Our army logistics trials unit wants soldiers to carry heavy loads on foot without the weight resting on their backs. We need a wearable, powered exoskeleton for both legs, with its own energy supply on the back.

1. Five units a year.
2. Payload 40 kg. It comes on its own frame, held by four M6 screws, 171 mm apart across and 120 mm in height. The load's centre lies 160 mm behind that mounting face.
3. The load's weight must go to the ground, also while the wearer walks and stands on one leg.
4. Walking at 1 m/s with the full load, for 45 minutes on a charge.
5. The wearer must be able to bend a hip by 100° and a knee by 135°, spread each leg by 10°, turn each foot out by 20° and stand on a side slope of 15°.
6. It must fit wearers whose hip joints are 870 to 910 mm above the ground in their boots. The boots are up to 290 mm long, 105 mm wide at the ball and 90 mm at the heel. Adjustment is with hand tools.
7. No more than 30 kg without the load.
8. It must pass a 750 mm doorway in an ordinary stance.
9. If the power fails or the machine is stopped in an emergency, a standing load stays up and a lifted foot can be put down. The wearer can then lower both knees to 90° within 20 seconds.
10. No more than 60 V d.c. anywhere.
11. Dry use at 10 to 25 °C.
12. 500,000 strides before any main joint is replaced.

The maker is a small robotics firm with machining, grinding, sheet metal, welding, 3D printing and sewing. Castings, forgings, mouldings, coatings, electronics, motors, gearboxes and fluid power parts come from outside suppliers.

The designer's answer:

## What 40 kg behind the back does to a hip

The frame's rear face is 131 mm behind the hip's flexion axis, and the load's centre another 145 mm. That gives 392 N × 0.276 m = 108 N·m tipping backward. I allow about 24 N·m for the pack, so one standing hip must hold 132 N·m before the wearer helps.

Load and machine together weigh 65 kg, which I take as 650 N. On one leg this hangs 104 mm inboard of the abduction pivot (68 N·m) and 196 mm inboard of the flexion pivot (127 N·m across its pin).

The ankles are free, so the wearer steadies the back by leaning forward: 132 N·m / 1.07 m = 123 N at the harness. The straight knee then sees 132 × 390/1070 = 48 N·m.

## Legs beside the wearer's legs

The abduction pivots sit behind the pelvis. A yoke carries the rotation axis, and an arm sweeps round to the flexion axis beside the wearer's hip. Thigh and shank links run outside his legs to a sole under each boot.

The thigh sets from 380 to 410 mm and the shank from 390 to 420, in 10 mm steps. The hip axis is then 881 to 941 mm above the floor. The sole raises the boot by 20 mm, so this suits hips 861 to 921 mm above the ground.

| Choice | Taken | Alternative | Why it loses |
|---|---|---|---|
| Joint drive | Hydraulic cylinders, held by shut valves | Geared motor at the hip | With a 0.55 N·m motor at 80% efficiency, 132 N·m takes 300:1. That leaves 150°/s at 7,500 rpm, draws current just to stand, and drags on a free leg |
| Knee lever | Four-bar linkage | Plain crank with the same 67 mm peak lever | Centred on 135° of travel, it has 26 mm at both ends: 60 N·m straight, only a quarter over the 48 needed, against 77 |
| Sideways load | Set screw as a stop | Third cylinder in each leg | One more cylinder, valve and hose set to hold an angle that hardly changes |
| Power unit | One for each leg | One shared | About 440 W of heat in one place, and one fault stops both legs |

## The hip: push to hold, pull to extend

The tipping load pushes the rod in, so the stronger side of the piston carries it. A 20 mm bore at 16 MPa, less 5% for seals, pushes 4.78 kN and pulls 3.7 kN.

- Upright, the lever is 34.5 mm: 165 N·m.
- At −7°, the end of a stride, it is 29 mm: 138 N·m.
- At −10° it is 26 mm: 126 N·m, too little. A 10 mm dowel in the arm meets the end of its slot there and takes the load.
- At 115° it is 21 mm: 99 N·m, enough only with both legs down.

The cylinder lies inside the upper thigh. The hip pin is 16 mm, in two PTFE-lined bushes 35 mm apart. At −7°, side moment and rod force together put about 5.5 kN on the worse bush, or 31 MPa on 16 × 11 mm.

## A knee that only straightens

The wearer bends his own unloaded knee, so this cylinder needs one hose and no pressure seal on its rod. A 14 mm bore pushes 2.34 kN. The linkage gives a lever of 33 mm straight and 67 mm at 90°: 77 and 156 N·m. Travel is 150°.

Across the lower thigh I estimate 95 N·m at the lowest lap screw. The 33 × 16 mm link, less groove and hole, has about 0.97 cm³ there: 100 MPa.

## Standing on one leg without sagging

Without a set stop the frame would drop sideways until the yoke reached 16°. An M6 screw, 30 mm from the pivot, stops it at the walking angle of 4° inward. It carries 68 / 0.030 = 2.3 kN on a 3.2 mm flat, which is 286 MPa. A hardened 10 mm anvil spreads that to 30 MPa on the aluminium beam. A second screw stops inward rotation. Backed out, both free the whole range.

The ankle swivels 20° and rolls 20° to each side. Sprung plungers centre hip rotation, ankle pitch and ankle roll.

## Oil, heat and current

Each pod has a 0.25 mL pump at 7,500 rpm, giving 31 mL/s. A loaded walk at 1.3 m/s should take about 10 mL/s, and a 20 mL accumulator feeds the quick strokes. Full pressure takes 16 MPa × 0.25 mL / 2π = 0.64 N·m from a motor rated at 0.55 (peak 1.7), so it is for part of a stride only.

I expect 220 W of heat in each pod, 160 W of it through the cooler. At the cooler's rated 4 W/K the oil stays at 65 to 70 °C in a 25 °C room.

Fourteen cells in series reach 58.8 V; fifteen would reach 63. The pack's 50.4 V × 10.5 Ah = 529 Wh feeds about 480 W for 1.1 hours.

Without power, a poppet valve shuts each knee's way to the tank but lets it straighten. A loaded hip's valve stays shut under pressure, while an unloaded hip swings free. A push button under each pod lowers that knee through a 0.15 mm orifice.

Pressure hoses are 4 mm inside, in burst sleeves on the side away from the wearer. The hip's two hoses loop round its axis. The knee's is cut 40 mm longer than it lies on a straight leg, because full flexion takes up 35. That suits the 390 mm thigh as drawn; the 410 mm setting takes 20 more, so before release the hose, and the sensor lead along the thigh, must be cut 60 mm longer.

Pumps, motors, valves, sensors, bushes, seals, battery and servo drives are bought.

## Making five sets a year

Nothing here pays for a mould or die.

| Pieces | Material | Process | What it asks of the shape |
|---|---|---|---|
| Beam, neck, yokes, arms, leg links, ankles | 7075-T6 | Milled | Rounded pockets; opposite bores reamed in line |
| Manifolds | 7075-T6 | Milled, cross-drilled | Straight drillings, plugged at their mouths |
| Back frame, pod and harness plates | 6061-T6 | Laser-cut, bent | One bend each |
| Sole plates | 7075-T6 | Laser-cut, tapped | Flat |
| Tanks, pivot caps | 6061-T6 | Turned | Round, few cross features |
| Barrels, caps, eyes, pins, posts | 42CrMo4 | Turned; running faces ground or honed | Flats and slots milled afterwards |
| Rockers, couplers | 42CrMo4 | Laser-cut, reamed | Flat 3 mm links |
| Rods | Hardened shaft steel | Turned, ground, chromed | A stud at each end |
| Pistons, retainers; glands | Phosphor bronze; cast iron | Turned | Soft running faces on steel |
| Covers, battery case | ASA | Filament printed | 3 mm walls, threaded inserts |
| Cuffs, heel cups, ducts | PA12 | Powder printed | Curved shells |
| Strap clips | Stainless 304 | Laser-cut, bent | One bend |
| Treads, pads, straps | Rubber, foam, fabric | Cut | Flat blanks |

## Building it and getting back in

Neck, beam and frame come first, then the electronics and battery. Each pod is built on its own plate and mounted as a unit. The legs follow from the hip down. Hoses are laid and each circuit is evacuated and filled through its coupling, with the pod cover off. The centre cover and harness follow, and the battery's plug, outside the cover, is joined last. Pod covers unscrew without disturbing the hydraulics.

## Against the brief

The model doesn't yet have the four solenoid poppet valves that point 9 asks for, and still has the smaller cooler and fan that point 11 says must grow. Its knee hoses and thigh leads are still cut for the 390 mm thigh, which limits point 6.

1. Five a year: met; no moulds or dies, only jigs for reaming and forms for the soft pieces.
2. Payload and its frame: the four M6 threads are met; 40 kg is to be tested.
3. Weight to the ground: to be tested. The hip cylinder has 5% in hand at −7° and relies on the stop at −10°. The pack's 24 N·m is a guess and must be worked out from weighed parts; above 30 the hip needs a larger bore or lever. The wearer still feels the 123 N at the harness.
4. Speed and 45 minutes: to be tested; 10 of 31 mL/s and 1.1 hours estimated. Top force and top speed don't come together.
5. Movement: met, with 115° hip, 150° knee, 16° spread, 35° outward turn at the hip and 20° ankle roll, of which an ordinary stance takes about 4°. Set for carrying, the hip doesn't turn inward.
6. Fit: met from 861 to 901 mm, set with hex keys; above that, up to 921 mm, only once the knee hoses and thigh leads are cut 60 mm longer. The sole is 304 mm long, the heel cup 96 mm wide inside, and 110 mm is free between the toe strap's anchors.
7. Mass: 25 kg estimated, to be weighed.
8. Doorway: met, about 620 mm over the feet.
9. Power loss: not yet met, and the lowering is to be tested; about 8 s for each knee, 16 s one after the other. The servo valves' closed spools aren't leak-tight, so a standing load may sink slowly onto its wearer. Before release, each knee port and each hip's cap port needs a leak-tight solenoid poppet valve, shut without power, between its servo valve and the branch that frees or lowers the leg. Their seats and drillings in the crowded manifolds, and their leads, are still to be worked out. With 2.5 W coils like the other valves', the four take 0.8 A of the 0.9 A that the coils' supply has left.
10. Voltage: 58.8 V from the full battery, but not shown while a pump motor brakes and feeds current back. The drives must be set to let the motors coast, or the bus needs a clamp below 60 V.
11. Temperature: not yet met. The cooler's rating is hopeful; at 2 to 2.5 W/K the oil reaches 90 to 105 °C on a long walk. Before release, cooler and fan must grow until they measure 4 W/K inside the closed pod, at the price of a bulkier, heavier pod. The present cooler stands 2 mm from the motor and 2 mm from the servo valves, so the pod has to be laid out anew round a larger one. With cold oil the cylinders should still fill: their ways lose up to 1.7 bar of the tank's 2.9 bar absolute; to be tested at 10 °C.
12. Strides: to be tested. I estimate 290 MPa at the edges of the main pin bores and some two million strides, so they need regular crack checks.

design.py (build123d, millimetres) builds the pieces and their assembly, and ends with product, the parts list, where each made piece names the folder of its shop programs. Part 1 of 4:

FILE: design.py
"""Hydraulic load-carrying leg exoskeleton. x is forward, y to the wearer's left, z up."""

import math
from contextlib import contextmanager
from functools import cache

from build123d import *


# ---- Skeleton
BEAM_X, ABDUCTION_Y = -163, 104
YOKE_OUT = 48
ARM_FORWARD, ARM_OUT, ARM_DROP = 135, 44, 14
THIGH, SHANK, ANKLE_DROP = 390, 390, 78
POST_X, ROLL_X = 6, 17
ABDUCTION, ROTATION, SWIVEL, ROLL = 16, 35, 20, 20  # degrees to each side
HIP_RANGE, KNEE_RANGE, ANKLE_RANGE = (-10, 115), (0, 150), (-40, 35)  # the ankle's stops lie beyond a booted foot's reach
SIDES = {"left": 1, "right": -1}
STANCE = {"left": dict(abduction=4, hip=0.5, knee=2, toe=18), "right": dict(abduction=4, hip=1.5, knee=2, toe=9)}

# ---- Pivots: a pin locked in the tongue runs dry in two flanged, PTFE-lined bushes in the fork
PIN, SEAT, HIP_PIN, HIP_SEAT, FLANGE = 12, 14, 16, 18, 1
LINK_PIN, LINK_SEAT, EYE_R = 8, 10, 8
PLAY, END_PLAY, PRESS, LEAD = 0.04, 0.1, 0.04, 0.4
FORK, SLOT, TONGUE = 24, 12, 9.9
BIG_FORK, BIG_SLOT, BIG_TONGUE = 34, 18, 15.9
BEAM_FLOOR, YOKE_FLOOR, ANKLE_FLOOR = 18, 16, 14  # from the axis to the fork's floor, which is the stop
YOKE_FORWARD = 31
MAGNET_D, MAGNET_SEAT = 6, 0.5  # the magnet stands clear of the steel, which would short its field
FINGER, FINGER_LOW, FINGER_ROOM = 36, 9, 42  # the yoke's stop finger under the beam's roof
BEAM_ROOF = BEAM_FLOOR * math.sin(math.radians(2 * ABDUCTION))
WALKING, STANCE_AT, STANCE_SCREW, STANCE_TIP = -4, 30, 16, 3.2  # on one leg the stance screw takes the load's 68 N m, 2.3 kN
ANVIL_D, ANVIL_T = 10, 3
HORN_FACE, HORN_FRONT, HORN, ROTATION_AT, ROTATION_SCREW = -3.5, 9, 30, 23, 30  # and the rotation screw the 14 N m that turn the arm inward, 0.6 kN
ENCODER_D, ENCODER_H, ENCODER_ROOM, ENCODER_SCREWS = 24, 7, 3.4, [(-9.6, 0), (9.6, 0)]
HIP_ENCODER_D, HIP_ENCODER_SCREWS = 32, [(0, -13.5), (0, 13.5)]  # along the link, out of the eye's net section
CAP_H, CAP_SCREWS = 10, [(14.5, 0), (0, 14.5), (-14.5, 0), (0, -14.5)]
PITCH = {2: 0.4, 2.5: 0.45, 3: 0.5, 4: 0.7, 5: 0.8, 6: 1, 8: 1, 10: 1, 12: 1.5, 16: 1, 52: 1.5}
CLEAR = {2: 2.4, 2.5: 2.9, 3: 3.4, 4: 4.5, 5: 5.5, 6: 6.6}

# ---- Centring: a sprung plunger in the fork presses on a greased flat of the tongue, with 1 N m at the hip and 1.4 at the ankle
PLUNGER_D, PLUNGER_H, PLUNGER_CROWN, PLUNGER_CUP, HIP_FLAT, ANKLE_FLAT = 14, 16, 2, 11.8, 13.5, 11.5
SPRINGS = {
    "Centring spring": dict(wire=2.2, outer=11.4, active_coils=5.25, free_length=23, fitted_length=20.5),
    "Ankle spring": dict(wire=2.2, outer=11.4, active_coils=5.25, free_length=24.1, fitted_length=20.5),
    "Tank spring": dict(wire=4, outer=38, active_coils=6, free_length=94, fitted_length=51),
}
HIP_POCKET = HIP_FLAT + PLUNGER_CROWN + SPRINGS["Centring spring"]["fitted_length"]
ANKLE_POCKET = ANKLE_FLAT + PLUNGER_CROWN + SPRINGS["Ankle spring"]["fitted_length"]
ROLL_POCKET = ANKLE_POCKET + 0.5

# ---- Leg links
LINK_T, LINK_REAR, LINK_FRONT, BEVEL = 16, 11, 22, 1.5
LUG_R, ARM_W, ARM_H, HUB_R, EAR_T = 14, 22, 30, 12, 6
HAUNCH, HAUNCH_SLOPE = 20, 20  # under the hub the arm deepens toward the crank and backs the pin's bore
# On one leg the knee's pin carries 68 N m across it and the hip's 126, which sets the arm's width
HIP_CHEEK, KNEE_CHEEK = 11, 6
HIP_GAP, KNEE_GAP = (tongue + 2 * FLANGE + END_PLAY for tongue in (ARM_W, LINK_T))
HIP_FORK, KNEE_FORK = HIP_GAP + 2 * HIP_CHEEK, KNEE_GAP + 2 * KNEE_CHEEK
UPPER_R, UPPER_REAR, UPPER_W, UPPER_END, HIP_BOSS, HIP_SLOT = 18, 23, 32, 259, 34, 16
CHANNEL_W, CHANNEL_FLOOR, TRUNNION_GAP, TRUNNION_SCREW = 26.2, 3.5, 12.4, 11
TRUNNION_ROOT, TRUNNION_WAIST = 6.5, 3.4
STOP_D, STOP_L, STOP_R, STOP_ANGLE = 10, 40, 23.2, 80  # a dowel through the hip arm ends flexion and extension
CHEEK_R, GUARD_T, GUARD_SCREW_R, GUARD_ANGLES = 32, 1.52, 26, (42, 222, 312)  # it runs in covered slots, out of a finger's reach
LAP_X, LAP_SCREWS, ADJUST, LAP_STEPS = 10, (135, 175, 215), 10, range(-1, 3)
RIB_W, RIB_H, RIB_ENDS = 12, 2.5, (122, 238)  # the upper thigh's rib lies in the lower thigh's groove and takes the moment
LAP_OUT = (UPPER_W + LINK_T) / 2
KNEE_BOSS, KNEE_SLOT, BEVEL_FROM, THIGH_TOP = 58, 48, 68, 306
EAR_RISE, EAR_BACK, EAR_THROAT = 18, 12, 15.5  # round the knee cylinder's pin: at its full thrust 120 MPa in the bore and 150 in the throat
CUFF_Z, CUFF_SCREWS, CUFF_R, CUFF_T, CUFF_H, CUFF_CENTRE = 100, (-9, 9), 72, 4, 40, (14, 91)
FORK_TOP, COLLAR, POST, POST_SCREW, POST_CLAMP, KEEPER_Z = 60, 4, 80, 70, 12, 39
POST_STEPS = [POST_SCREW - k * ADJUST for k in range(4)]  # the post's one cross hole stays 40 or more inside the shank
JOURNAL = FORK_TOP + FLANGE - ANKLE_POCKET
SHANK_END = SHANK - FORK_TOP - FLANGE - COLLAR
KNUCKLE_L, KNUCKLE_T, KNUCKLE_R = 62, 20, 8
ANKLE_NOSE = 20  # each stop flat bears out to the fork's edge: 135 MPa with the whole load on the ball of one foot

# ---- Knee four-bar linkage and hip crank, as (x, z) from their joints
ROCKER_AT, COUPLER_AT, ROCKER, COUPLER = (13, 13), (12, -68), 79, 35.5
KNEE_CYLINDER_AT, HIP_CYLINDER_AT = (-54, 298), (-10, -247)
CRANK, CRANK_ANGLE, CRANK_R, CRANK_T = 50, 38, 10, 10  # its lever is 26 mm at -10 degrees, 35 upright and 21 at 115
SHEET, PAD_D, CRADLE = 3.04, 11, 1.5
COUPLER_Y, ROCKER_Y = (width / 2 + END_PLAY + FLANGE for width in (LINK_T, KNEE_FORK))
ROCKER_SCREW, SPACER = (KNEE_GAP + KNEE_CHEEK) / 2, 2.8
BUSHES = {  # bore as fitted, length in the seat, flange
    "Short bush": (PIN, KNEE_CHEEK, 20),
    "Long bush": (PIN, (BIG_FORK - BIG_SLOT) / 2, 20),
    "Swivel bush": (PIN, 16, 20),
    "Hip bush": (HIP_PIN, HIP_CHEEK, 24),
    "Link bush": (LINK_PIN, 3, 15),
    "Eye bush": (LINK_PIN, SLOT, 0),
    "Ear bush": (LINK_PIN, EAR_T, 0),
    "Crank bush": (LINK_PIN, CRANK_T, 0),
}

# ---- Cylinders
# Load and pack tip the frame backward with 132 N m, which pushes the standing hip's rod in.
# At the working pressure that hip gives 165 N m upright and 138 at the end of a stride; pulling, it gives 128 and 108.
# The knee's cylinder has one hose and only straightens the leg; the wearer bends it, with the swing valve open.
WORKING, RELIEF, PORT_RELIEF, SEAL_LOSS = 16, 18, 21, 0.05  # MPa, and the share of the force that the seals take
CYLINDER = {
    "Knee": dict(tube=17.46, bore=14, thread=15, mouth=16, stud=6, flat=8, neck=10, port=17, cap=24, barrel=169, head=7, rod=157.5, eye=16, range=KNEE_RANGE, speed=320),
    "Hip": dict(tube=25.4, bore=20, thread=22, mouth=22, stud=8, flat=11, neck=13, port=15.5, cap=24, barrel=125, head=21, rod=134.5, eye=24, range=HIP_RANGE, speed=140),
}
PISTONS = {"Knee": "Piston", "Hip": "Hip piston"}
ROD, ROD_STUD, UNDERCUT, SPIGOT, PISTON = 9.52, 9, 2, 8, 11  # the rods are 3/8 inch
RING_LEAD, RING_LEAD_ANGLE, STUD_LAND = 0.8, 20, 1  # the piston's lead-in to ISO 3601-2, its edges rounded; the land keeps the ring past it
FINE, MOUTH_THREAD, MOUTH_CONE, GLAND_THREAD = 0.5, 7, 3, 6.5  # the piston's seal clears the mouth's thread and enters by a cone of 14 degrees
CAP_COLLAR, LOCK_FLATS = 2.5, 24  # the collar is the seal groove's wall, and stays whole all round
SEAL_W, SEAL_DEPTH = 2.15, 1.2  # static 1.5 mm rings of NBR 90, squeezed 20%
SLIPPER_W, SLIPPER_DEPTH, WIPER_D, WIPER_H = 2.2, 2.45, 13, 2.8  # the groove of PTFE slipper seals on a 1.78 mm ring
LOCK_RING, GLAND_LIFT, GLAND_SEAL, ROD_SEAL = 3.5, 5.5, -18.3, 11  # the hip's gland is turned until its port faces rearward, then locked
RETAINER, RETAINER_THREAD, RETAINER_D, RETAINER_FLANGE, RETAINER_FLATS = 10.8, 18, 22, 2.8, 19
CAP_PORT, KNEE_PORT_SEAT, KNEE_PORT_FACE = 8, 13, 6
GLAND_PORT, BREATHER_D, BREATHER_Z, EYE_THROAT, EYE_FACE = 5, 3, 2, 14, 9

# ---- Feet, x from the ankle
TREAD_T, SOLE_T, SENSOR_T, INSOLE_T = 6.35, 6.35, 4, 3
HEEL, TOE, HEEL_W, BALL_W, SOLE_IN = -68, 236, 51, 60, 84
PLATE_END = 172  # ahead of it the sole is rubber and bends with the boot
CUP_H, CUP_LEDGE, CUP_FLARE = 62, 4, 4
BRACKET_T, BRACKET_RISE, BRACKET_SCREW = 8, 12, 36.5
CLIP_T, CLIP_FOOT, CLIP_RISE, CLIP_SCREW, WEB_T, WEB_W = SHEET, 12, 22, 4.5, 2, 25
ANCHOR_Z, ANCHOR_END, CROWN, BUCKLE_L, BUCKLE_FLOOR = 20, 12, 40, 28, 2
BINDINGS = {"Instep": dict(x=52, half=54, high=120, lean=25, tail=36), "Toe": dict(x=140, half=BALL_W, high=82, lean=0, tail=12)}
HEEL_SCREWS, LOAD_CELLS = [(HEEL + 10, 0), (8, HEEL_W - 10), (8, 10 - HEEL_W)], [(-22, 0), (148, 0)]

# ---- Pack: X to the right seen from behind, Y up from the abduction axes, Z rearward from the frame
NECK_W, NECK_T, NECK_TOP = 95, 18, 100
FRAME_X = BEAM_X + BIG_FORK / 2 + NECK_T
FRAME_T, FRAME_W, FRAME_FOOT, FRAME_BENDS = 7.94, 186, 30, [(330, -7, 32)]
WALL, COVER_DEEP, COVER_LOW, COVER_KINKS, COVER_TOP = 3, 61, 44, (102, 168), 336
BOX_W, BOX_H, BOX_DEEP, BOX_SEAM, BOX_Y, LUG_T = 156, 208, 60, 42, 108, 5
BOX_RIBS = range(7, BOX_DEEP - 4, 5)
BATTERY, BATTERY_WAY = (134, 172, 51), 30  # 42 cells 18650 in three nested layers; the leads leave by the left side
BLOCK_DEEP, BLOCK_FOOT, BLOCK_STEP, BLOCK_TOP = 44, 214, 236, 282
BUTTON_AT, SWITCH_AT, ENTRY_AT = (3, 27), (262, 26), (233, 24)
FAN_HOLE, FAN_T, METER_Y, METER = 38, 10, 251, (45.5, 26.5)
SENSOR_Y, FORCE_T, STANDOFF = 276, 16, 8
BOARD_T = 1.6
BOARDS = {"Controller": (130, 70), "Power": (140, 90), "Valve": (44, 72)}
BOARD_AT = {"Controller": (0, 290), "Power": (0, 196), "Valve": (-8, 164)}
CONTACTOR_AT = (0, 124)


def grid(dx, dy, x=0, y=0):
    """Four points about (x, y)."""
    return [(x + i * dx, y + j * dy) for j in (-1, 1) for i in (-1, 1)]


BEAM_SCREWS, BEAM_DOWELS, NECK_SCREWS = grid(34, 8), [(-14, 0), (14, 0)], grid(34, 22, 0, 66)
DOWEL_DEEP, DOWEL_FLOAT = 10, 2  # one dowel locates the beam; the other clocks it, in a slot so much longer than wide
COVER_SCREWS, COVER_FANS, FAN_SCREWS = grid(86.5, 90, 0, 132), [(-59, 234), (59, 234)], grid(16, 16)
BOX_LUGS, BOX_PILLARS = grid(85, 90), grid(70.5, 96.5)
PILLAR_HOLE = 3.8  # for M3, with room for the 0.7 by which two prints may differ across the lid
BLOCK_SCREWS, IMU_SCREWS = [(-45, 221), (39, 221), (39, 276)], [(-37, 246), (-11, 246)]
FORCE_SCREWS = grid(15, 15, 0, SENSOR_Y)
CONTACTOR_SCREWS = [(-26, 0), (26, 0)]
PAYLOAD, LOAD_DEEP, LOAD_SCREWS = 40, 200, grid(85.5, 60, 0, BOX_Y)  # kg, behind the battery box; four M6 take the load's own frame
LEAD_CLAMP, CHARGE_CLAMP, CLAMP_REACH = (68, 62), (-63, 124), 8

# ---- Pods, for the right one: X outward from the ridge, Y up from the foot, Z rearward from the plate
POD_X, POD_Y, MOUNT_T = 148, 187, 4
POD_IN, POD_OUT, POD_LOWER, POD_UPPER, POD_LEAN = -42, 81, 196, 208, 15
POD_IN_DEEP, POD_RIDGE, POD_OUT_DEEP = 63, 85, 38
POD_FAN, POD_T, POD_BEND_R, STEP_ROOM = (42, 143), 4.76, 15, 0.2
RIM_ROOM = (0.38, 0.24)  # for the printer's layers on the lower and upper rim
POD_BENDS = [(POD_LOWER - (POD_BEND_R + POD_T) * math.tan(math.radians(POD_LEAN / 2)), -POD_LEAN, POD_BEND_R)]
POD_MOUNTS = grid(9, 34, -73, 92)
MOUNT_FREE, SLEEVE_D, SLEEVE_FLANGE = 4.76, 8, 1.5  # the sleeves squeeze the pads by 16%
SLEEVE = 2 * MOUNT_T + POD_T
POD_SCREWS, POD_TOP_SCREWS = grid(55.5, 86, 19.5, 98), [(-36, 198), (75, 198)]
CHARGE_WAY, WIRE_WAY = 158, 312  # heights of the notches in the centre cover's sides

# ---- Power unit
# 0.25 mL at 7,500 rpm gives 30 mL/s, and the accumulator feeds the fast strokes. The free leg swings on its valves and draws nothing,
# so a loaded walk at 1.3 m/s takes 10 mL/s at 16 MPa: 0.43 N m rms at the motor and 220 W of heat.
# The cooler draws 4.5 L/s of room air through its duct and blows it toward the long slots: its 160 W keep the oil near 68 C in a room at 25.
# The pod's fan blows 2 L/s more in over drive and motor, and the air leaves at about 50 C.
# The oil is ISO VG 15. At full swing a cylinder's filling way loses up to 1.7 bar cold; the tank gives 2.9 bar absolute at the least.
MANIFOLD_IN, MANIFOLD_OUT, MANIFOLD_H, MANIFOLD_DEEP, MANIFOLD_Y = -38, 46, 56, 54, 38
LINE_Z, PUMP_Y, PRESSURE_Y, RETURN_Y, WORK_Y, PORT_R = 29.5, 45, 35, 25, 10, 6
PUMP_Z, PUMP_W, PUMP_H, PUMP_PILOT, PUMP_SCREWS = LINE_Z + PORT_R, 32, 38, 16, grid(12, 12)
VALVE_X, VALVE_Z, VALVE_SCREWS = 30, (17, 42), grid(10, 9)
PRESSURE_X, RETURN_X = VALVE_X - 7.5, VALVE_X + 7.5
WORK_PORTS = (VALVE_Z[0] - PORT_R, VALVE_Z[1] - PORT_R, VALVE_Z[1] + PORT_R)  # knee, hip cap, hip gland
RELIEF_X, RELIEF_Z, DUMP_Z, BALANCE_X, BYPASS_X, GLAND_GAUGE_X = -26, 45, 12, -18, (15, -3), 4
BYPASSES = {  # from each work port to the return: piece, x, z
    "swing": ("Swing valve", BYPASS_X[0], WORK_PORTS[0]),
    "cap bypass": ("Stance valve", BYPASS_X[1], WORK_PORTS[1]),
    "gland bypass": ("Bypass valve", BYPASS_X[0], WORK_PORTS[2] - 2),
}
LOWERING_AT = (BYPASS_X[1], WORK_PORTS[0])
HOSE_ENDS = ("Hose end", "Hose end", "Small hose end")
GAUGES = {"knee": (WORK_Y, WORK_PORTS[0]), "cap": (WORK_Y, WORK_PORTS[1]), "line": (PRESSURE_Y, LINE_Z)}
MANIFOLD_SCREWS = [(-15, 10), (-15, 46), (10, 36), (10, 48)]
COOLER, COOLER_FAN, COOLER_AT, COOLER_SCREWS = (40, 46, 40), 20, (48, 172), [(0, -15), (0, 15)]
COOLER_INLET, COOLER_OUTLET = (24.5, -12, 6), (0, 22, 44.5)
DUCT_WALL, DUCT_Y, DUCT_END, DUCT_H, DUCT_WINDOW, DUCT_SCREWS = 2, 24, 41, 30, (36, 30), [(-24.5, 0), (24.5, 0)]
MOTOR_D, MOTOR_H, MOTOR_PILOT, MOTOR_SCREWS, SHAFT, BELL_H, BELL_FLOOR = 52, 60, 42, grid(21.5, 21.5), 6, 22, 4
COUPLING_FROM, COUPLING_TO, COUPLING_SCREWS = 4.5, 19.5, (8, 16)
SHELF_Y, SHELF_FOOT, SHELF_BEND_R, SHELF_SCREWS = 42, 17, 4, [(-20, 7), (26, 7)]
TANK_AT, ACCUMULATOR_AT, TANK_D, TANK_H, TANK_BORE, TANK_THREAD, TANK_STEP = (-6, 47), (50, 23), 56, 66, 48, 52, 11
TANK_SCREWS, TANK_RETURN, TANK_FLOOR = [(-18, 0), (18, 0)], 17, 12
LID_RECESS, LID_DOME, LID_TOP, LID_SPANNER = 24, 45, 20, [(-12, 0), (12, 0)]
TANK_PISTON, TANK_CROWN, TANK_CUP, TANK_SEAL, TANK_FILL = 18, 5, 40, 4, 12
TANK_STROKE = TANK_H + 1 - TANK_STEP - TANK_FLOOR - TANK_PISTON  # 47 mL; the spring keeps the return and the pump's inlet at 1.9 to 3.4 bar
ACCUMULATOR_STUD = 11
DRIVE_AT, DRIVE_SCREWS = (43, 173), grid(19, 25)

# ---- Harness
HARNESS_T, HARNESS_BENDS, HARNESS_TOP, PAD_T = 6.35, [(330, -12, 30)], 210, 10
BELT_Y, BELT_H, BELT_T, BELT_HALF, BELT_DEEP, BELT_REAR_R, BELT_FRONT_R, BELT_GAP = 168, 112, 4, 165, 250, 100, 72, 60
BELT_SCREWS, LINING_T = grid(38, 36, 0, BELT_Y), 8
STRAP_X, STRAP_W, STRAP_T, STRAP_FROM, STRAP_SCREWS = 79, 50, 4, 175, [(-12, 18), (12, 18)]
BUCKLE_Y, BELT_BAR, STRAP_END, SHOULDER_BAR, SHOULDER_TAIL = BELT_Y - 10, 34, 440, 36, 150  # webbing doubles back round each buckle's bar

X, Y, Z = Vector(1, 0, 0), Vector(0, 1, 0), Vector(0, 0, 1)
CUT, BASE = Mode.SUBTRACT, (Align.CENTER, Align.CENTER, Align.MIN)


# ======== Features


def outline(*corners):
    """A face through corners (x, y) or (x, y, radius)."""
    points, runs = [Vector(c[0], c[1]) for c in corners], []
    for k, (corner, p) in enumerate(zip(corners, points)):
        a, b = (points[k - 1] - p).normalized(), (points[(k + 1) % len(points)] - p).normalized()
        r, half = corner[2] if len(corner) > 2 else 0, math.radians(a.get_angle(b)) / 2
        runs.append([p + a * r / math.tan(half), p + (a + b).normalized() * (r / math.sin(half) - r), p + b * r / math.tan(half)] if r else [p])
    edges = []
    for run, following in zip(runs, runs[1:] + runs[:1]):
        if len(run) == 3:
            edges.append(Edge.make_three_point_arc(*run))
        if (following[0] - run[-1]).length > 1e-6:
            edges.append(Edge.make_line(run[-1], following[0]))
    face = Face(Wire(edges))
    return face if face.normal_at().Z > 0 else -face


def symmetric(*corners):
    """An outline from the corners of its right half."""
    return outline(*corners, *[(-c[0], *c[1:]) for c in reversed(corners)])


def half_section(outside, inside=()):
    """The section of a turned piece from (diameter, z), both lists rising along z."""
    inside = list(inside) or [(0, outside[0][1]), (0, outside[-1][1])]
    return Plane.XZ * outline(*[(d / 2, z) for d, z in list(outside) + inside[::-1]])


def plain(d, z0, z1, edge=LEAD):
    """A diameter with both ends chamfered; a negative edge for a bore."""
    return [(d - 2 * edge, z0), (d, z0 + abs(edge)), (d, z1 - abs(edge)), (d - 2 * edge, z1)]


def sink(mouths, way, profile):
    tool = Solid.revolve(half_section(profile, [(0, 0)] if profile[-1][0] == 0 else ()), 360, Axis.Z)
    add([Plane(mouth, z_dir=way).location * tool for mouth in mouths], mode=CUT)


def drill(mouths, way, d, depth):
    """Blind holes that end in the drill's point."""
    sink(mouths, way, [(d, 0), (d, depth), (0, depth + 0.3 * d)])


def tap(mouths, way, d, depth):
    """Blind threads, drilled three pitches deeper."""
    core, end = d - PITCH[d], depth + 3 * PITCH[d]
    sink(mouths, way, [(d, 0), (d, depth), (core, depth), (core, end), (0, end + 0.3 * core)])


def pierce(mouths, way, d, depth):
    sink(mouths, way, [(d, 0), (d, depth)])


def ream(middle, way, d, width):
    """A bore with a lead-in on both faces."""
    sink([Vector(middle) - way * width / 2], way, plain(d, 0, width, -LEAD))


def seat(mouths, way, d, depth):
    """Blind reamed holes with a lead-in, drilled a little deeper."""
    sink(mouths, way, [(d + 2 * LEAD, 0), (d, LEAD), (d, depth), (d - 0.2, depth), (d - 0.2, depth + 0.6), (0, depth + 0.6 + 0.3 * (d - 0.2))])


def level(points, z=0):
    return [(x, y, z) for x, y in points]


def circles(points, d, mode=CUT):
    with Locations(*points):
        Circle(d / 2, mode=mode)


def block(x0, x1, y0, y1, z0, z1, mode=Mode.ADD):
    with Locations(((x0 + x1) / 2, (y0 + y1) / 2, (z0 + z1) / 2)):
        Box(abs(x1 - x0), abs(y1 - y0), abs(z1 - z0), mode=mode)


def nose(half, floor, angle, flat):
    """(across, along, radius) of a tongue's end: two flats meet the fork's floor at plus and minus the angle, and a third lies between them."""
    s, c = math.sin(math.radians(angle)), math.cos(math.radians(angle))
    side, corner = (floor - half * s) / c, (floor - flat * c) / s
    return [(half, side, 0), (corner, flat, 2), (-corner, flat, 2), (-half, side, 0)]


def behind(r, angle):
    """(x, z) of a point so many degrees rearward from straight below an axis."""
    return -r * math.sin(math.radians(angle)), -r * math.cos(math.radians(angle))


def rims(part, axis):
    faces = part.faces().sort_by(axis)
    return faces[0].edges() + faces[-1].edges()


def mirrored(part, plane):
    with BuildPart() as other:
        add(part.mirror(plane))
    return other.part


# Sheet lies on z = 0; a bend (y where it starts, angle, inside radius) runs along x, and a positive angle folds up.


def k_factor(radius, t):
    return 0.38 if radius <= t else 0.43 if radius <= 3 * t else 0.5


def allowance(angle, radius, t):
    return math.radians(abs(angle)) * (radius + k_factor(radius, t) * t)


def bend_end(bend, t):
    return bend[0] + allowance(*bend[1:], t)


def run(t, *steps):
    """Bends and flat length of a strip of straights and (angle, radius)."""
    bends, y = [], 0
    for step in steps:
        if isinstance(step, tuple):
            bends.append((y, *step))
        y += allowance(*step, t) if isinstance(step, tuple) else step
    return bends, y


def panel(bends, t):
    """Where the flat lies beyond these bends."""
    place = Location()
    for y, angle, radius in bends:
        z = t + radius if angle > 0 else -radius
        place *= Pos(0, y, z) * Rot(X=angle) * Pos(0, -y - allowance(angle, radius, t), -z)
    return place


def folded(flat, t, bends=()):
    with BuildPart() as blank:
        extrude(flat, t, dir=Z)
    if not bends:
        return blank.part
    with BuildPart() as sheet:
        start = -2000
        for k, bend in enumerate([*bends, (2000,)]):
            leg = Compound((blank.part & Solid.make_box(2000, bend[0] - start, 3 * t, Plane((-1000, start, -t)))).solids())
            place = panel(bends[:k], t)
            add(place * leg)
            if len(bend) > 1:
                y, angle, radius = bend
                hinge = Axis((0, y, t + radius), X) if angle > 0 else Axis((0, y, -radius), -X)
                for end in leg.faces().filter_by(Plane.XZ).filter_by_position(Axis.Y, y - 0.01, y + 0.01):
                    add(place * Solid.revolve(end, abs(angle), hinge))
                start = bend_end(bend, t)
    return sheet.part


def raised(points, by):
    return [(p[0], p[1] + by, *p[2:]) for p in points]


# ======== Turned pieces and springs


def pin_profile(length, size=PIN):
    """A waist for the set screw, and a pocket for the encoder's magnet."""
    a, b, c, d = plain(size - PLAY, -length / 2, length / 2, 0.5)
    waist = [(b[0], -2.5), (size - 1, -2.5), (size - 1, 2.5), (b[0], 2.5)]
    return [a, b, *waist, c, d], magnet_pocket(-length / 2, length / 2)


def trunnion_profile():
    """The set screw stands in a waist, whichever way round the pin goes in."""
    a, b, c, d = plain(LINK_PIN - PLAY, -UPPER_W / 2, UPPER_W / 2)
    waists = [p for s in (-1, 1) for p in groove(b[0], TRUNNION_ROOT, s * TRUNNION_SCREW - TRUNNION_WAIST / 2, TRUNNION_WAIST)]
    return [a, b, *waists, c, d], ()


def magnet_pocket(foot, top):
    return [(0, foot), (0, top - MAGNET_SEAT), (MAGNET_D + 0.1, top - MAGNET_SEAT), (MAGNET_D + 0.1, top)]


def link_pin_profile(half):
    """A headed pin with the groove of a DIN 6799 6 clip."""
    d, grip = LINK_PIN - PLAY, half + 0.1
    groove = [(d, -grip - 0.75), (6, -grip - 0.75), (6, -grip), (d, -grip)]
    return [(d - 0.8, -grip - 2.2), (d, -grip - 1.8), *groove, (d, grip), (12, grip), (12, grip + 0.9), (11.4, grip + 1.2)]


def groove(lip, root, z, width):
    return [(lip, z), (root, z), (root, z + width), (lip, z + width)]


def cap_profile(size):
    z, tube, thread = size["cap"], size["tube"], size["thread"]
    root = thread + 0.2 - 2 * SEAL_DEPTH
    return [(tube - 4, -EYE_R), (tube, 2 - EYE_R), (tube, z), (root, z), (root, z + SEAL_W), (thread, z + SEAL_W), (thread, z + SPIGOT - 0.7), (thread - 1.4, z + SPIGOT)], ()


def barrel_profile(size):
    thread, bore, mouth, top = size["thread"], size["bore"], size["mouth"], size["barrel"]
    foot = [(thread + 0.8, 0), (thread + 0.2, LEAD), (thread + 0.2, SEAL_W), (thread, SEAL_W), (thread, SPIGOT + 1), (thread - FINE, SPIGOT + 1), (bore, SPIGOT + 2)]
    head = [(bore, top - MOUTH_THREAD - MOUTH_CONE), (mouth - FINE, top - MOUTH_THREAD), (mouth, top - MOUTH_THREAD), (mouth, top - 0.3), (mouth + 0.2, top)]
    return [(size["tube"], 0), (size["tube"], top)], foot + head


def gland_head(size):
    """The thread's relief and the head."""
    top, tube, thread = size["head"], size["tube"], size["mouth"]
    return [(thread, -SEAL_W), (thread - 0.8, -SEAL_W), (thread - 0.8, 0), (tube, 0), (tube, top - 1), (tube - 2, top)]


def rod_guide(foot, top):
    """A bore that ends in the wiper's seat."""
    return [(ROD, foot), (ROD, top - WIPER_H), (WIPER_D, top - WIPER_H), (WIPER_D, top)]


def knee_gland_profile(size):
    """It holds no oil, and guides the rod over its whole length."""
    return [(size["mouth"] - 1.4, -GLAND_THREAD), (size["mouth"], 0.7 - GLAND_THREAD), *gland_head(size)], rod_guide(-GLAND_THREAD, size["head"])


def hip_gland_profile(size):
    """Its nose seals in the bore, however far it is screwed in; an annulus round the rod leads to the port. The rod's seal drops in unbent from the top."""
    d, end, start, room = size["bore"] - 0.05, GLAND_SEAL - 1.4, -GLAND_LIFT - GLAND_THREAD, GLAND_PORT + 3
    spigot = [*plain(d, end, 0)[:2], *groove(d, size["bore"] - 2 * SEAL_DEPTH, GLAND_SEAL, SEAL_W), (d, start), (size["mouth"], start + 1)]
    seal, floor = ROD + 2 * SLIPPER_DEPTH, ROD_SEAL + SLIPPER_W
    socket = [(RETAINER_THREAD + 0.2, floor), (RETAINER_THREAD + 0.2, floor + SEAL_W), (RETAINER_THREAD, floor + SEAL_W), (RETAINER_THREAD, size["head"])]
    return spigot + gland_head(size), [(ROD + 3, end), (ROD + 3, room), (ROD, room), (ROD, ROD_SEAL), (seal, ROD_SEAL), (seal, floor - 0.3), (seal + 0.4, floor), *socket]


def retainer_profile():
    """Its nose closes the rod seal's groove; it guides the rod and holds the wiper."""
    d, neck = RETAINER_THREAD, RETAINER - RETAINER_FLANGE
    spigot = [(d - 1.2, 0), (d, 0.6), (d, neck - SEAL_W), (d - 0.8, neck - SEAL_W), (d - 0.8, neck)]
    return [*spigot, (RETAINER_D, neck), *plain(RETAINER_D, neck, RETAINER)[2:]], rod_guide(0, RETAINER)


def rod_profile(size):
    """The piston seats on a square shoulder; the eye's end leads into the rod's seal."""
    thread, root, top = size["stud"], size["stud"] - 1.4, size["rod"]
    stud = [(root, -ROD_STUD), (thread, 0.7 - ROD_STUD), (thread, -UNDERCUT), (root, -UNDERCUT), (root, 0)]
    shaft = [(thread, -STUD_LAND), (thread, 0), (ROD - PLAY, 0), (ROD - PLAY, top - 0.6), (ROD - 0.6, top)]
    return [(d, z - STUD_LAND) for d, z in stud] + shaft + [(d, top - z) for d, z in reversed(stud)], ()


def piston_profile(size):
    """A slipper seal runs in the bore; a ring in the stud's undercut seals the thread."""
    a, b, c, d = plain(size["bore"] - 0.05, 0, PISTON)
    stud, step = size["stud"], PISTON - STUD_LAND - UNDERCUT
    socket, flare = stud + 0.2, 2 * RING_LEAD * math.tan(math.radians(RING_LEAD_ANGLE))
    inside = [(stud, 0), (stud, step - LEAD), (socket, step), (socket, PISTON - RING_LEAD), (socket + flare, PISTON)]
    return [a, b, *groove(b[0], size["bore"] - 2 * SLIPPER_DEPTH, (PISTON - SLIPPER_W) / 2, SLIPPER_W), c, d], inside


def cup_profile(d, crown, height):
    """The inside of a piston that seats a spring."""
    return [(0, 0), (0, crown), (d, crown), (d, height)]


def tank_piston_profile():
    a, b, c, d = plain(TANK_BORE - 0.08, 0, TANK_PISTON, 0.6)
    return [a, b, *groove(b[0], TANK_BORE - 3.4, TANK_SEAL - 1.35, 2.7), c, d], cup_profile(TANK_CUP, TANK_CROWN, TANK_PISTON)


def tank_lid_profile():
    foot = 1 - TANK_STEP
    spigot = [(TANK_THREAD - 2, foot), (TANK_THREAD, foot + 1), (TANK_THREAD, -3), (TANK_THREAD - 2.2, -3), (TANK_THREAD - 2.2, 0)]
    outside = [*spigot, (TANK_D, 0), *plain(TANK_D, 0, 6, 0.6)[2:], (LID_DOME, 6), *plain(LID_DOME, 0, LID_TOP, 1)[2:]]
    return outside, [(TANK_CUP, foot), (TANK_CUP, foot + LID_RECESS), (4, foot + LID_RECESS), (4, LID_TOP)]


def tank_profile():
    step = TANK_H - TANK_STEP
    relief = [(TANK_THREAD + 0.4, step), (TANK_THREAD + 0.4, step + 3), (TANK_THREAD, step + 3)]
    return plain(TANK_D, 0, TANK_H, 0.6), [(10, 0), (10, TANK_FLOOR), (TANK_BORE, TANK_FLOOR), (TANK_BORE, step - 1.5), (TANK_BORE + 1.2, step), *relief, (TANK_THREAD, TANK_H)]


LINK_PINS = {"Rocker pin": ROCKER_Y + SHEET, "Coupler pin": COUPLER_Y + SHEET, "Cylinder pin": CYLINDER["Knee"]["flat"], "Crank pin": EYE_FACE}  # half the grip
ROCKER_PIN = link_pin_profile(LINK_PINS["Rocker pin"])
TURNED = {
    "Short pin": pin_profile(FORK),
    "Long pin": pin_profile(BIG_FORK),
    "Knee pin": (pin_profile(KNEE_FORK)[0], ()),
    "Hip pin": pin_profile(HIP_FORK, HIP_PIN),
    "Trunnion pin": trunnion_profile(),
    "Rocker pin": (ROCKER_PIN, magnet_pocket(ROCKER_PIN[0][1], ROCKER_PIN[-1][1])),
    **{name: (link_pin_profile(LINK_PINS[name]), ()) for name in ("Coupler pin", "Cylinder pin", "Crank pin")},
    "Link spacer": (plain(14, 0, SPACER, 0.3), [(8.2, 0), (8.2, SPACER)]),
    "Plunger": (plain(PLUNGER_D - 0.06, 0, PLUNGER_H, 0.3), cup_profile(PLUNGER_CUP, PLUNGER_CROWN, PLUNGER_H)),
    "Stance anvil": (plain(ANVIL_D - 0.1, 0, ANVIL_T, 0.3), ()),
    "Lock ring": (plain(CYLINDER["Hip"]["tube"], 0, LOCK_RING, 0.3), [(CYLINDER["Hip"]["mouth"], z) for z in (0, LOCK_RING)]),
    "Knee cap": cap_profile(CYLINDER["Knee"]),
    "Hip cap": cap_profile(CYLINDER["Hip"]),
    "Knee barrel": barrel_profile(CYLINDER["Knee"]),
    "Hip barrel": barrel_profile(CYLINDER["Hip"]),
    "Knee gland": knee_gland_profile(CYLINDER["Knee"]),
    "Hip gland": hip_gland_profile(CYLINDER["Hip"]),
    "Seal retainer": retainer_profile(),
    "Knee rod": rod_profile(CYLINDER["Knee"]),
    "Hip rod": rod_profile(CYLINDER["Hip"]),
    "Knee eye": ([(10, -CYLINDER["Knee"]["eye"]), (16, -8), (16, 3), (12, 7.5)], ()),
    "Hip eye": ([(13, -CYLINDER["Hip"]["eye"]), (20, -17), (20, 7), (16, 9)], ()),
    **{name: piston_profile(CYLINDER[joint]) for joint, name in PISTONS.items()},
    "Shank post": ([*plain(PIN - PLAY, -JOURNAL, 0)[:2], (PIN - PLAY, 0), (20, 0), (20, COLLAR), (PIN - PLAY, COLLAR), *plain(PIN - PLAY, 0, COLLAR + POST)[2:]], ()),
    "Pivot cap": ([(BIG_FORK, 0), *plain(BIG_FORK, 0, CAP_H)[2:]], [(ENCODER_D + 0.6, 0), (ENCODER_D + 0.6, CAP_H - 2), (5, CAP_H - 2), (5, CAP_H)]),
    "Coupling": (plain(14, COUPLING_FROM, COUPLING_TO), plain(SHAFT, COUPLING_FROM, COUPLING_TO, -0.3)),
    "Tank": tank_profile(),
    "Tank piston": tank_piston_profile(),
    "Tank lid": tank_lid_profile(),
    "Mount sleeve": ([*plain(16, -SLEEVE_FLANGE, 0)[:2], (16, 0), (SLEEVE_D, 0), *plain(SLEEVE_D, 0, SLEEVE, 0.3)[2:]], [(CLEAR[5], -SLEEVE_FLANGE), (CLEAR[5], SLEEVE)]),
    "Stop pad": tuple([(d, s * (KNEE_GAP / 2 - END_PLAY)) for s in (-1, 1)] for d in (PAD_D, LINK_PIN)),
}


def turned(outside, inside=()):
    with BuildPart() as piece:
        revolve(half_section(outside, inside), Axis.Z)
    return piece.part


def ring(outer, inner, height):
    return turned([(outer, 0), (outer, height)], [(inner, 0), (inner, height)])


def make_short_pin():
    return turned(*TURNED["Short pin"])


def make_long_pin():
    return turned(*TURNED["Long pin"])


def make_rocker_pin():
    return turned(*TURNED["Rocker pin"])


def make_coupler_pin():
    return turned(*TURNED["Coupler pin"])


def make_cylinder_pin():
    return turned(*TURNED["Cylinder pin"])


def make_crank_pin():
    return turned(*TURNED["Crank pin"])


def make_mount_sleeve():
    return turned(*TURNED["Mount sleeve"])


def make_knee_pin():
    return turned(*TURNED["Knee pin"])


def make_hip_pin():
    return turned(*TURNED["Hip pin"])


def make_trunnion_pin():
    return turned(*TURNED["Trunnion pin"])


def make_link_spacer():
    return turned(*TURNED["Link spacer"])


def make_plunger():
    return turned(*TURNED["Plunger"])


def make_stance_anvil():
    return turned(*TURNED["Stance anvil"])


def make_stop_pad():
    return turned(*TURNED["Stop pad"])


def coil(wire, outer, fitted_length, **_):
    return ring(outer, outer - 2 * wire, fitted_length)


def make_centring_spring():
    return coil(**SPRINGS["Centring spring"])


def make_ankle_spring():
    return coil(**SPRINGS["Ankle spring"])


def make_tank_spring():
    return coil(**SPRINGS["Tank spring"])


def make_knee_barrel():
    return turned(*TURNED["Knee barrel"])


def make_hip_barrel():
    return turned(*TURNED["Hip barrel"])


def make_knee_rod():
    return turned(*TURNED["Knee rod"])


def make_hip_rod():
    return turned(*TURNED["Hip rod"])


def make_piston():
    return turned(*TURNED["Piston"])


def make_hip_piston():
    return turned(*TURNED["Hip piston"])


def make_tank_piston():
    return turned(*TURNED["Tank piston"])


# ======== Cylinders


def flats(across, z0, z1):
    for s in (-1, 1):
        block(-15, 15, s * across / 2, s * 15, z0, z1, CUT)


def make_knee_cap():
    size = CYLINDER["Knee"]
    with BuildPart() as cap:
        revolve(half_section(*TURNED["Knee cap"]), Axis.Z)
        flats(2 * size["flat"], -EYE_R, size["cap"])
        block(-10, 10, -EAR_T / 2 - 0.1, EAR_T / 2 + 0.1, -EYE_R, size["neck"], CUT)
        pierce([(0, size["flat"], 0)], -Y, LINK_PIN, 2 * size["flat"])
        pierce([(0, KNEE_PORT_FACE, size["port"])], Y, KNEE_PORT_SEAT, 3)  # the seat of the fitting's face seal
        tap([(0, KNEE_PORT_FACE, size["port"])], -Y, CAP_PORT, 6)
        drill([(0, 0, size["cap"] + SPIGOT)], -Z, 4, size["cap"] + SPIGOT - size["port"])
    return cap.part


def make_hip_cap():
    size = CYLINDER["Hip"]
    with BuildPart() as cap:
        revolve(half_section(*TURNED["Hip cap"]), Axis.Z)
        flats(SLOT, -EYE_R, size["neck"])
        block(-15, -size["flat"], -15, 15, -EYE_R, size["cap"] - CAP_COLLAR, CUT)
        ream((0, 0, 0), Y, LINK_SEAT, SLOT)
        tap([(-size["flat"], 0, size["port"])], X, CAP_PORT, 7)
        drill([(0, 0, size["cap"] + SPIGOT)], -Z, 5, size["cap"] + SPIGOT - size["port"])
    return cap.part


AIR_WAY = dict(w=2, to=ROD / 2 + 0.6)


def make_knee_gland():
    """The rod side breathes along a groove and through a sintered plug"""
    size = CYLINDER["Knee"]
    with BuildPart() as gland:
        revolve(half_section(*TURNED["Knee gland"]), Axis.Z)
        flats(2 * size["flat"], 0, size["head"])
        block(0, AIR_WAY["to"], -AIR_WAY["w"] / 2, AIR_WAY["w"] / 2, -GLAND_THREAD, size["head"], CUT)
        pierce([(0, 0, BREATHER_Z)], X, BREATHER_D, size["tube"])
    return gland.part


def make_hip_gland():
    size = CYLINDER["Hip"]
    with BuildPart() as gland:
        revolve(half_section(*TURNED["Hip gland"]), Axis.Z)
        flats(2 * size["flat"], 0, size["head"])
        pierce([(0, size["flat"], GLAND_PORT)], -Y, 5, 7)
    return gland.part


def make_seal_retainer():
    with BuildPart() as retainer:
        revolve(half_section(*TURNED["Seal retainer"]), Axis.Z)
        flats(RETAINER_FLATS, 0, RETAINER)
    return retainer.part


def make_lock_ring():
    with BuildPart() as nut:
        revolve(half_section(*TURNED["Lock ring"]), Axis.Z)
        flats(LOCK_FLATS, 0, LOCK_RING)
    return nut.part


def make_knee_eye():
    size = CYLINDER["Knee"]
    with BuildPart() as eye:
        revolve(half_section(*TURNED["Knee eye"]), Axis.Z)
        flats(SLOT, -size["eye"], EYE_R)
        ream((0, 0, 0), Y, LINK_SEAT, SLOT)
        pierce([(0, 0, -size["eye"])], Z, size["stud"], size["eye"])
    return eye.part


def make_hip_eye():
    size = CYLINDER["Hip"]
    with BuildPart() as eye:
        revolve(half_section(*TURNED["Hip eye"]), Axis.Z)
        flats(2 * EYE_FACE, -size["eye"], CRANK_R)
        block(-15, 15, -CRANK_T / 2 - 0.1, CRANK_T / 2 + 0.1, -EYE_THROAT, CRANK_R, CUT)
        pierce([(0, EYE_FACE, 0)], -Y, LINK_PIN, 2 * EYE_FACE)
        pierce([(0, 0, -size["eye"])], Z, size["stud"], size["eye"] - EYE_THROAT)
    return eye.part


# ======== Hip


def make_hip_beam():
    half = BIG_FORK / 2
    with BuildPart() as beam:
        with BuildSketch(Plane.YZ):
            SlotCenterToCenter(2 * ABDUCTION_Y, BIG_FORK)
        extrude(amount=half, both=True)
        for s in (-1, 1):
            y = s * ABDUCTION_Y
            ream((0, y, 0), X, SEAT, BIG_FORK)
            block(-BIG_SLOT / 2, BIG_SLOT / 2, y - s * BEAM_FLOOR, y + s * BIG_FORK, -BIG_FORK, BIG_FORK, CUT)
            with BuildSketch(Plane.XY.offset(-half)):
                add(symmetric((BIG_SLOT / 2, y - s * FINGER_ROOM, 6.5), (BIG_SLOT / 2, y)))
            extrude(amount=half + BEAM_ROOF, mode=CUT)
            pierce([(0, y - s * STANCE_AT, BEAM_ROOF)], Z, ANVIL_D, ANVIL_T)
            pierce([(-half, y + a, b) for a, b in CAP_SCREWS], X, 2.5, half)
            pierce([(-half, y + a, b) for a, b in ENCODER_SCREWS], X, 2, half)
        sink([(-half, y, z) for y, z in BEAM_SCREWS], X, [(11, 0), (11, 7), (CLEAR[6], 7), (CLEAR[6], BIG_FORK)])
        locating, clocking = (Vector(half, y, z) for y, z in BEAM_DOWELS)
        seat([locating], -X, LINK_PIN, DOWEL_DEEP)
        with BuildSketch(Plane(clocking, x_dir=Y, z_dir=X)):
            SlotCenterToCenter(DOWEL_FLOAT, LINK_PIN)
        extrude(amount=-DOWEL_DEEP, mode=CUT)
        chamfer(beam.edges(Select.LAST).group_by(Axis.X)[-1], LEAD)
    return beam.part


def make_neck():
    with BuildPart() as neck:
        with BuildSketch():
            add(symmetric((NECK_W / 2, -BIG_FORK / 2, 5), (NECK_W / 2, NECK_TOP, 5)))
            add(symmetric((22, 42, 8), (22, 88, 8)), mode=CUT)
            circles(BEAM_SCREWS + NECK_SCREWS, 6)
        extrude(amount=NECK_T)
        seat(level(BEAM_DOWELS, NECK_T), -Z, LINK_PIN, DOWEL_DEEP)
    return neck.part


@cache
def make_left_hip_yoke():
    """Its upper flat meets the floor of the beam's fork going outward, and its finger meets the roof going inward."""
    half, back = BIG_FORK / 2, BIG_TONGUE / 2
    tip, inner, outer = YOKE_FORWARD + LUG_R, YOKE_OUT - LUG_R, YOKE_OUT + LUG_R
    with BuildPart() as yoke:
        with BuildSketch():
            add(outline((-back, -FINGER), (back, -FINGER), (back, inner, 7), (tip, inner, LUG_R), (tip, outer, LUG_R), (-back, outer, 12)))
        extrude(amount=half, both=True)
        with BuildSketch(Plane.YZ):
            corner, root = [(-b, a) for a, b, _ in nose(half, BEAM_FLOOR, ABDUCTION, BEAM_FLOOR * math.cos(math.radians(ABDUCTION)))[:2]]
            end = (-FINGER, root[1] - (FINGER + root[0]) * math.tan(math.radians(ABDUCTION)))
            add(outline(corner, (*root, 3.5), (*end, 1), (-FINGER, -FINGER_LOW, 2), (-23, -FINGER_LOW, 7), (-10, -half), (2 * outer, -half), (2 * outer, half)))
        extrude(amount=2 * tip, both=True, mode=Mode.INTERSECT)
        ream((0, 0, 0), X, PIN, BIG_TONGUE)
        ream((YOKE_FORWARD, YOKE_OUT, 0), Z, SEAT, BIG_FORK)
        block(YOKE_FORWARD - YOKE_FLOOR, 2 * tip, 0, 2 * outer, -BIG_SLOT / 2, BIG_SLOT / 2, CUT)
        pierce([(YOKE_FORWARD, YOKE_OUT, 0)], -X, PLUNGER_D, HIP_POCKET)
        pierce([(0, 0, half)], -Z, 4, half)
        pierce([(0, -STANCE_AT, -FINGER_LOW)], Z, 6, STANCE_SCREW)
        pierce([(-back, YOKE_OUT - ROTATION_AT, 0)], X, 6, BIG_SLOT)
        pierce([(YOKE_FORWARD + a, YOKE_OUT + b, half) for a, b in ENCODER_SCREWS], -Z, 2, BIG_FORK)
    return yoke.part


def make_right_hip_yoke():
    return mirrored(make_left_hip_yoke(), Plane.XZ)


CRANK_AT, STOP_AT = behind(CRANK, CRANK_ANGLE), behind(STOP_R, STOP_ANGLE)
ARM_ELBOW, ARM_SHOULDER, EAR_STEP = ARM_FORWARD - 58, LUG_R + 3, CRANK_AT[1] - ARM_DROP + 18
ARM_CLAMP = (ARM_FORWARD - 41, 0)  # (x, z) of the hose clamp

@cache
def make_left_hip_arm():
    """From the rotation axis round the pelvis to the flexion hub; the crank of the hip cylinder hangs under it, and a horn on the tongue meets the rotation screw."""
    w, h, hub = ARM_W / 2, ARM_H / 2, ARM_FORWARD
    cx, cz = hub + CRANK_AT[0], CRANK_AT[1] - ARM_DROP
    chin = LUG_R * math.tan(math.radians(45 - HAUNCH_SLOPE / 2))
    run = (HAUNCH - chin) / math.tan(math.radians(HAUNCH_SLOPE))
    with BuildPart() as arm:
        with BuildSketch():
            horn = [(HORN_FACE, -LUG_R, 3.5), (HORN_FACE, -HORN, 2), (HORN_FRONT, -HORN, 6), (HORN_FRONT, -LUG_R, 8.5)]
            inner = [*horn, (ARM_ELBOW + 3, ARM_OUT - w, 30), (hub + 20, ARM_OUT - w)]
            outer = [(hub + 20, ARM_OUT + w), (ARM_ELBOW - 3, ARM_OUT + w, 48), (6, LUG_R, 10)]
            add(outline(*[(-b, a, r) for a, b, r in nose(LUG_R, YOKE_FLOOR, ROTATION, HIP_FLAT)], *inner, *outer))
        extrude(amount=70, both=True)
        with BuildSketch(Plane.XZ):
            tongue = [(ARM_SHOULDER, -h), (ARM_SHOULDER, -BIG_TONGUE / 2), (-20, -BIG_TONGUE / 2), (-20, BIG_TONGUE / 2), (ARM_SHOULDER, BIG_TONGUE / 2), (ARM_SHOULDER, h)]
            head = [(hub - 32, h, 20), (hub + LUG_R, 9.3 - ARM_DROP, LUG_R), (hub + LUG_R, -ARM_DROP - chin, LUG_R), (hub + LUG_R - run, -ARM_DROP - HAUNCH, LUG_R)]
            crank = [(cx + 3.3, -ARM_DROP - HAUNCH, 5), (cx + 14.3, cz - CRANK_R, CRANK_R), (cx - 6.1, cz - CRANK_R, CRANK_R), (cx - 33, -h, 8)]
            add(outline(*tongue, *head, *crank))
        extrude(amount=80, both=True, mode=Mode.INTERSECT)
        for s in (-1, 1):
            block(ARM_SHOULDER, hub, ARM_OUT + s * CRANK_T / 2, ARM_OUT + s * 20, -70, EAR_STEP, CUT)
        ream((0, 0, 0), Z, PIN, BIG_TONGUE)
        ream((hub, ARM_OUT, -ARM_DROP), Y, HIP_PIN, ARM_W)
        ream((hub + STOP_AT[0], ARM_OUT, STOP_AT[1] - ARM_DROP), Y, STOP_D, ARM_W)
        ream((cx, ARM_OUT, cz), Y, LINK_SEAT, CRANK_T)
        pierce([(0, LUG_R, 0)], -Y, 4, LUG_R)
        pierce([(hub + LUG_R, ARM_OUT, -ARM_DROP)], -X, 4, LUG_R)
        tap([(ARM_CLAMP[0], ARM_OUT + w, ARM_CLAMP[1])], -Y, 4, 10)
    return arm.part


def make_right_hip_arm():
    return mirrored(make_left_hip_arm(), Plane.XZ)


def make_pivot_cap():
    with BuildPart() as cap:
        revolve(half_section(*TURNED["Pivot cap"]), Axis.Z)
        pierce(level(CAP_SCREWS), Z, CLEAR[2.5], CAP_H)
    return cap.part


# ======== Thigh, knee and shank


def lap_rib(top, foot, width):
    """The outline of the lap's rib or groove, between the centres of its ends."""
    with BuildSketch(Plane.XZ) as rib:
        with Locations((LAP_X, (top + foot) / 2)):
            SlotCenterToCenter(top - foot, width, rotation=90)
    return rib.sketch


GUARD_SCREWS = [behind(GUARD_SCREW_R, angle) for angle in GUARD_ANGLES]


def make_upper_thigh():
    """A channel, open to the rear, that houses the hip cylinder. The ends of a slot in each cheek meet the arm's stop dowel before the piston bottoms."""
    pin, half, room, clear = HIP_CYLINDER_AT, UPPER_W / 2, 0.3, CHEEK_R + 8
    extended, flexed = (STOP_ANGLE + limit + s * math.degrees(room / STOP_R) for limit, s in zip(HIP_RANGE, (1, -1)))
    rib = lap_rib(-RIB_ENDS[0], -RIB_ENDS[1], RIB_W - 0.06)
    with BuildPart() as thigh:
        with BuildSketch(Plane.XZ) as side:
            add(outline((UPPER_R, 0), (-UPPER_REAR, 0), (-UPPER_REAR, -UPPER_END, 10), (UPPER_R, -UPPER_END, 10)))
            Circle(CHEEK_R)
            fillet(side.vertices().filter_by_position(Axis.Y, -CHEEK_R, -1), 10)
            SlotArc(Edge.make_three_point_arc(*(behind(STOP_R, angle) for angle in (extended, (extended + flexed) / 2, flexed))), STOP_D + 2 * room, mode=CUT)
        extrude(amount=HIP_FORK / 2, both=True)
        for s in (-1, 1):
            block(-clear, clear, s * half, s * HIP_FORK, -UPPER_END, -HIP_BOSS, CUT)
            tap([(a, s * HIP_FORK / 2, b) for a, b in HIP_ENCODER_SCREWS], Y * -s, 2, 4)
            tap([(a, s * HIP_FORK / 2, b) for a, b in GUARD_SCREWS], Y * -s, 3, 6)
        extrude(rib, half + RIB_H - 0.1, both=True)
        ream((0, 0, 0), Y, HIP_SEAT, HIP_FORK)
        ream((pin[0], 0, pin[1]), Y, LINK_PIN, UPPER_W)
        pierce([(pin[0], TRUNNION_SCREW, -UPPER_END)], Z, 3, UPPER_END + pin[1])
        pierce([(LAP_X, HIP_FORK / 2, -z - k * ADJUST) for z in LAP_SCREWS for k in LAP_STEPS], -Y, 6, HIP_FORK)
        block(-clear, clear, -HIP_GAP / 2, HIP_GAP / 2, -HIP_SLOT, clear, CUT)
        with BuildSketch(Plane.YZ.offset(CHANNEL_FLOOR)):
            add(symmetric((HIP_GAP / 2, -HIP_BOSS - 10), (HIP_GAP / 2, 0)))
            add(symmetric((CHANNEL_W / 2, pin[1] + 8, 5), (CHANNEL_W / 2, -HIP_BOSS, 5)))
            add(symmetric((TRUNNION_GAP / 2, -UPPER_END - 1), (TRUNNION_GAP / 2, 0)))
        extrude(amount=-clear, mode=CUT)
    return thigh.part


def stop_cover_flat():
    with BuildSketch() as flat:
        Circle(CHEEK_R)
        circles([(0, 0)], HIP_ENCODER_D + 1)
        circles(GUARD_SCREWS, CLEAR[3])
    return flat.sketch


def make_stop_cover():
    return folded(stop_cover_flat(), GUARD_T)


BEVEL_LINES = (LINK_FRONT + 0.5, -LINK_REAR - 0.5)


def make_lower_thigh():
    """The knee's fork at the foot; a web at the top carries the knee cylinder."""
    tx, tz = KNEE_CYLINDER_AT
    foot = [(-LINK_REAR, KNEE_BOSS), (-LUG_R, 12, 20), (-LUG_R, -LUG_R, LUG_R), (7.9, -LUG_R, LUG_R), (LINK_FRONT, 9, 9)]
    slide = lap_rib(THIGH - RIB_ENDS[0] + LAP_STEPS[-1] * ADJUST, THIGH - RIB_ENDS[1] + LAP_STEPS[0] * ADJUST, RIB_W)
    with BuildPart() as thigh:
        with BuildSketch(Plane.XZ):
            add(outline(*foot, (LINK_FRONT, THIGH_TOP, 14), (-LINK_REAR, THIGH_TOP)))
        extrude(amount=LINK_T / 2, both=True)
        deep = BEVEL + 0.5
        for x in BEVEL_LINES:
            for s in (-1, 1):
                with BuildSketch(Plane.XY.offset(BEVEL_FROM)):
                    add(outline((x - deep, s * LINK_T / 2), (x + deep, s * LINK_T / 2), (x, s * (LINK_T / 2 - deep))))
                extrude(amount=THIGH_TOP, mode=CUT)
                sink([(x, s * LINK_T / 2, BEVEL_FROM)], Y * -s, [(2 * deep, 0), (0, deep)])
        with BuildSketch(Plane.XZ):
            add(outline(*foot, (LINK_FRONT, KNEE_BOSS)))
        extrude(amount=KNEE_FORK / 2, both=True)
        with BuildSketch(Plane.XZ):
            ridge = [(-LINK_REAR - 3, THIGH_TOP, 7), (tx + 26, tz + EAR_RISE, 15), (tx - EAR_BACK, tz + EAR_RISE, 15)]
            ear = [*ridge, (tx - EAR_BACK, tz - EYE_R, 10), (tx + EAR_THROAT, tz - EYE_R, 6.5)]
            add(outline((0, THIGH_TOP), *ear, (-29, 200, 60), (-LINK_REAR, 150, 30), (-LINK_REAR, 130), (0, 130)))
        extrude(amount=EAR_T / 2, both=True)
        for s in (-1, 1):
            extrude(Pos(0, s * LINK_T / 2) * slide, RIB_H, both=True, mode=CUT)
        ream((0, 0, 0), Y, SEAT, KNEE_FORK)
        ream((ROCKER_AT[0], 0, ROCKER_AT[1]), Y, LINK_PIN, KNEE_FORK)
        ream((tx, 0, tz), Y, LINK_SEAT, EAR_T)
        pierce([(LAP_X, LINK_T / 2, THIGH - z) for z in LAP_SCREWS], -Y, CLEAR[6], LINK_T)
        pierce([(LAP_X, LINK_T / 2, CUFF_Z + z) for z in CUFF_SCREWS], -Y, 4, LINK_T)
        pierce([(LINK_FRONT, ROCKER_SCREW, ROCKER_AT[1])], -X, 3, LINK_FRONT - ROCKER_AT[0])
        with BuildSketch(Plane.YZ):
            add(symmetric((KNEE_GAP / 2, -20), (KNEE_GAP / 2, KNEE_SLOT, 5)))
        extrude(amount=30, both=True, mode=CUT)
    return thigh.part


def make_shank():
    """A cradle in the horn in front of the knee meets the bronze stop pad when the leg is straight."""
    r, horn, rear, front = LINK_REAR, ROCKER_AT[1] - PAD_D / 2 + CRADLE, POST_X - LUG_R, POST_X + LUG_R
    with BuildPart() as shank:
        with BuildSketch(Plane.XZ):
            head = [(LINK_FRONT, horn, 3), (6.7, horn, 6.5), (2.6, r, r), (-r, r, r)]
            add(outline(*head, (-r, -205, 50), (rear, -245, 50), (rear, -SHANK_END, 2), (front, -SHANK_END, 2), (front, -245, 50), (LINK_FRONT, -205, 50)))
            circles([ROCKER_AT], PAD_D)
        extrude(amount=LINK_T / 2, both=True)
        chamfer(rims(shank, Axis.Y), BEVEL)
        ream((0, 0, 0), Y, PIN, LINK_T)
        ream((COUPLER_AT[0], 0, COUPLER_AT[1]), Y, LINK_SEAT, LINK_T)
        pierce([(-r, 0, 0)], X, 4, r)
        seat([(POST_X, 0, -SHANK_END)], Z, PIN, POST + 3)
        pierce([(front, 0, z - SHANK_END) for z in POST_STEPS], -X, 5.1, LUG_R)
        pierce([(rear, 0, z - SHANK_END) for z in (POST_CLAMP, *POST_STEPS)], X, 5, LUG_R)
    return shank.part


def link_flat(length):
    with BuildSketch() as flat:
        with Locations((length / 2, 0)):
            SlotCenterToCenter(length, 2 * EYE_R + 1)
        circles([(0, 0), (length, 0)], LINK_SEAT)
    return flat.sketch


def rocker_flat():
    with BuildSketch() as flat:
        add(link_flat(ROCKER))
        Circle(ENCODER_D / 2 + 0.5)
        circles([(0, 0)], LINK_SEAT)
        circles(ENCODER_SCREWS, 2)
    return flat.sketch


def make_rocker():
    return folded(rocker_flat(), SHEET)


def make_coupler():
    return folded(link_flat(COUPLER), SHEET)


CUFF_SEAMS, SHELL_T, BAND_H, BAND_END = (-44, -36, 36, 44), 3, 24, 115
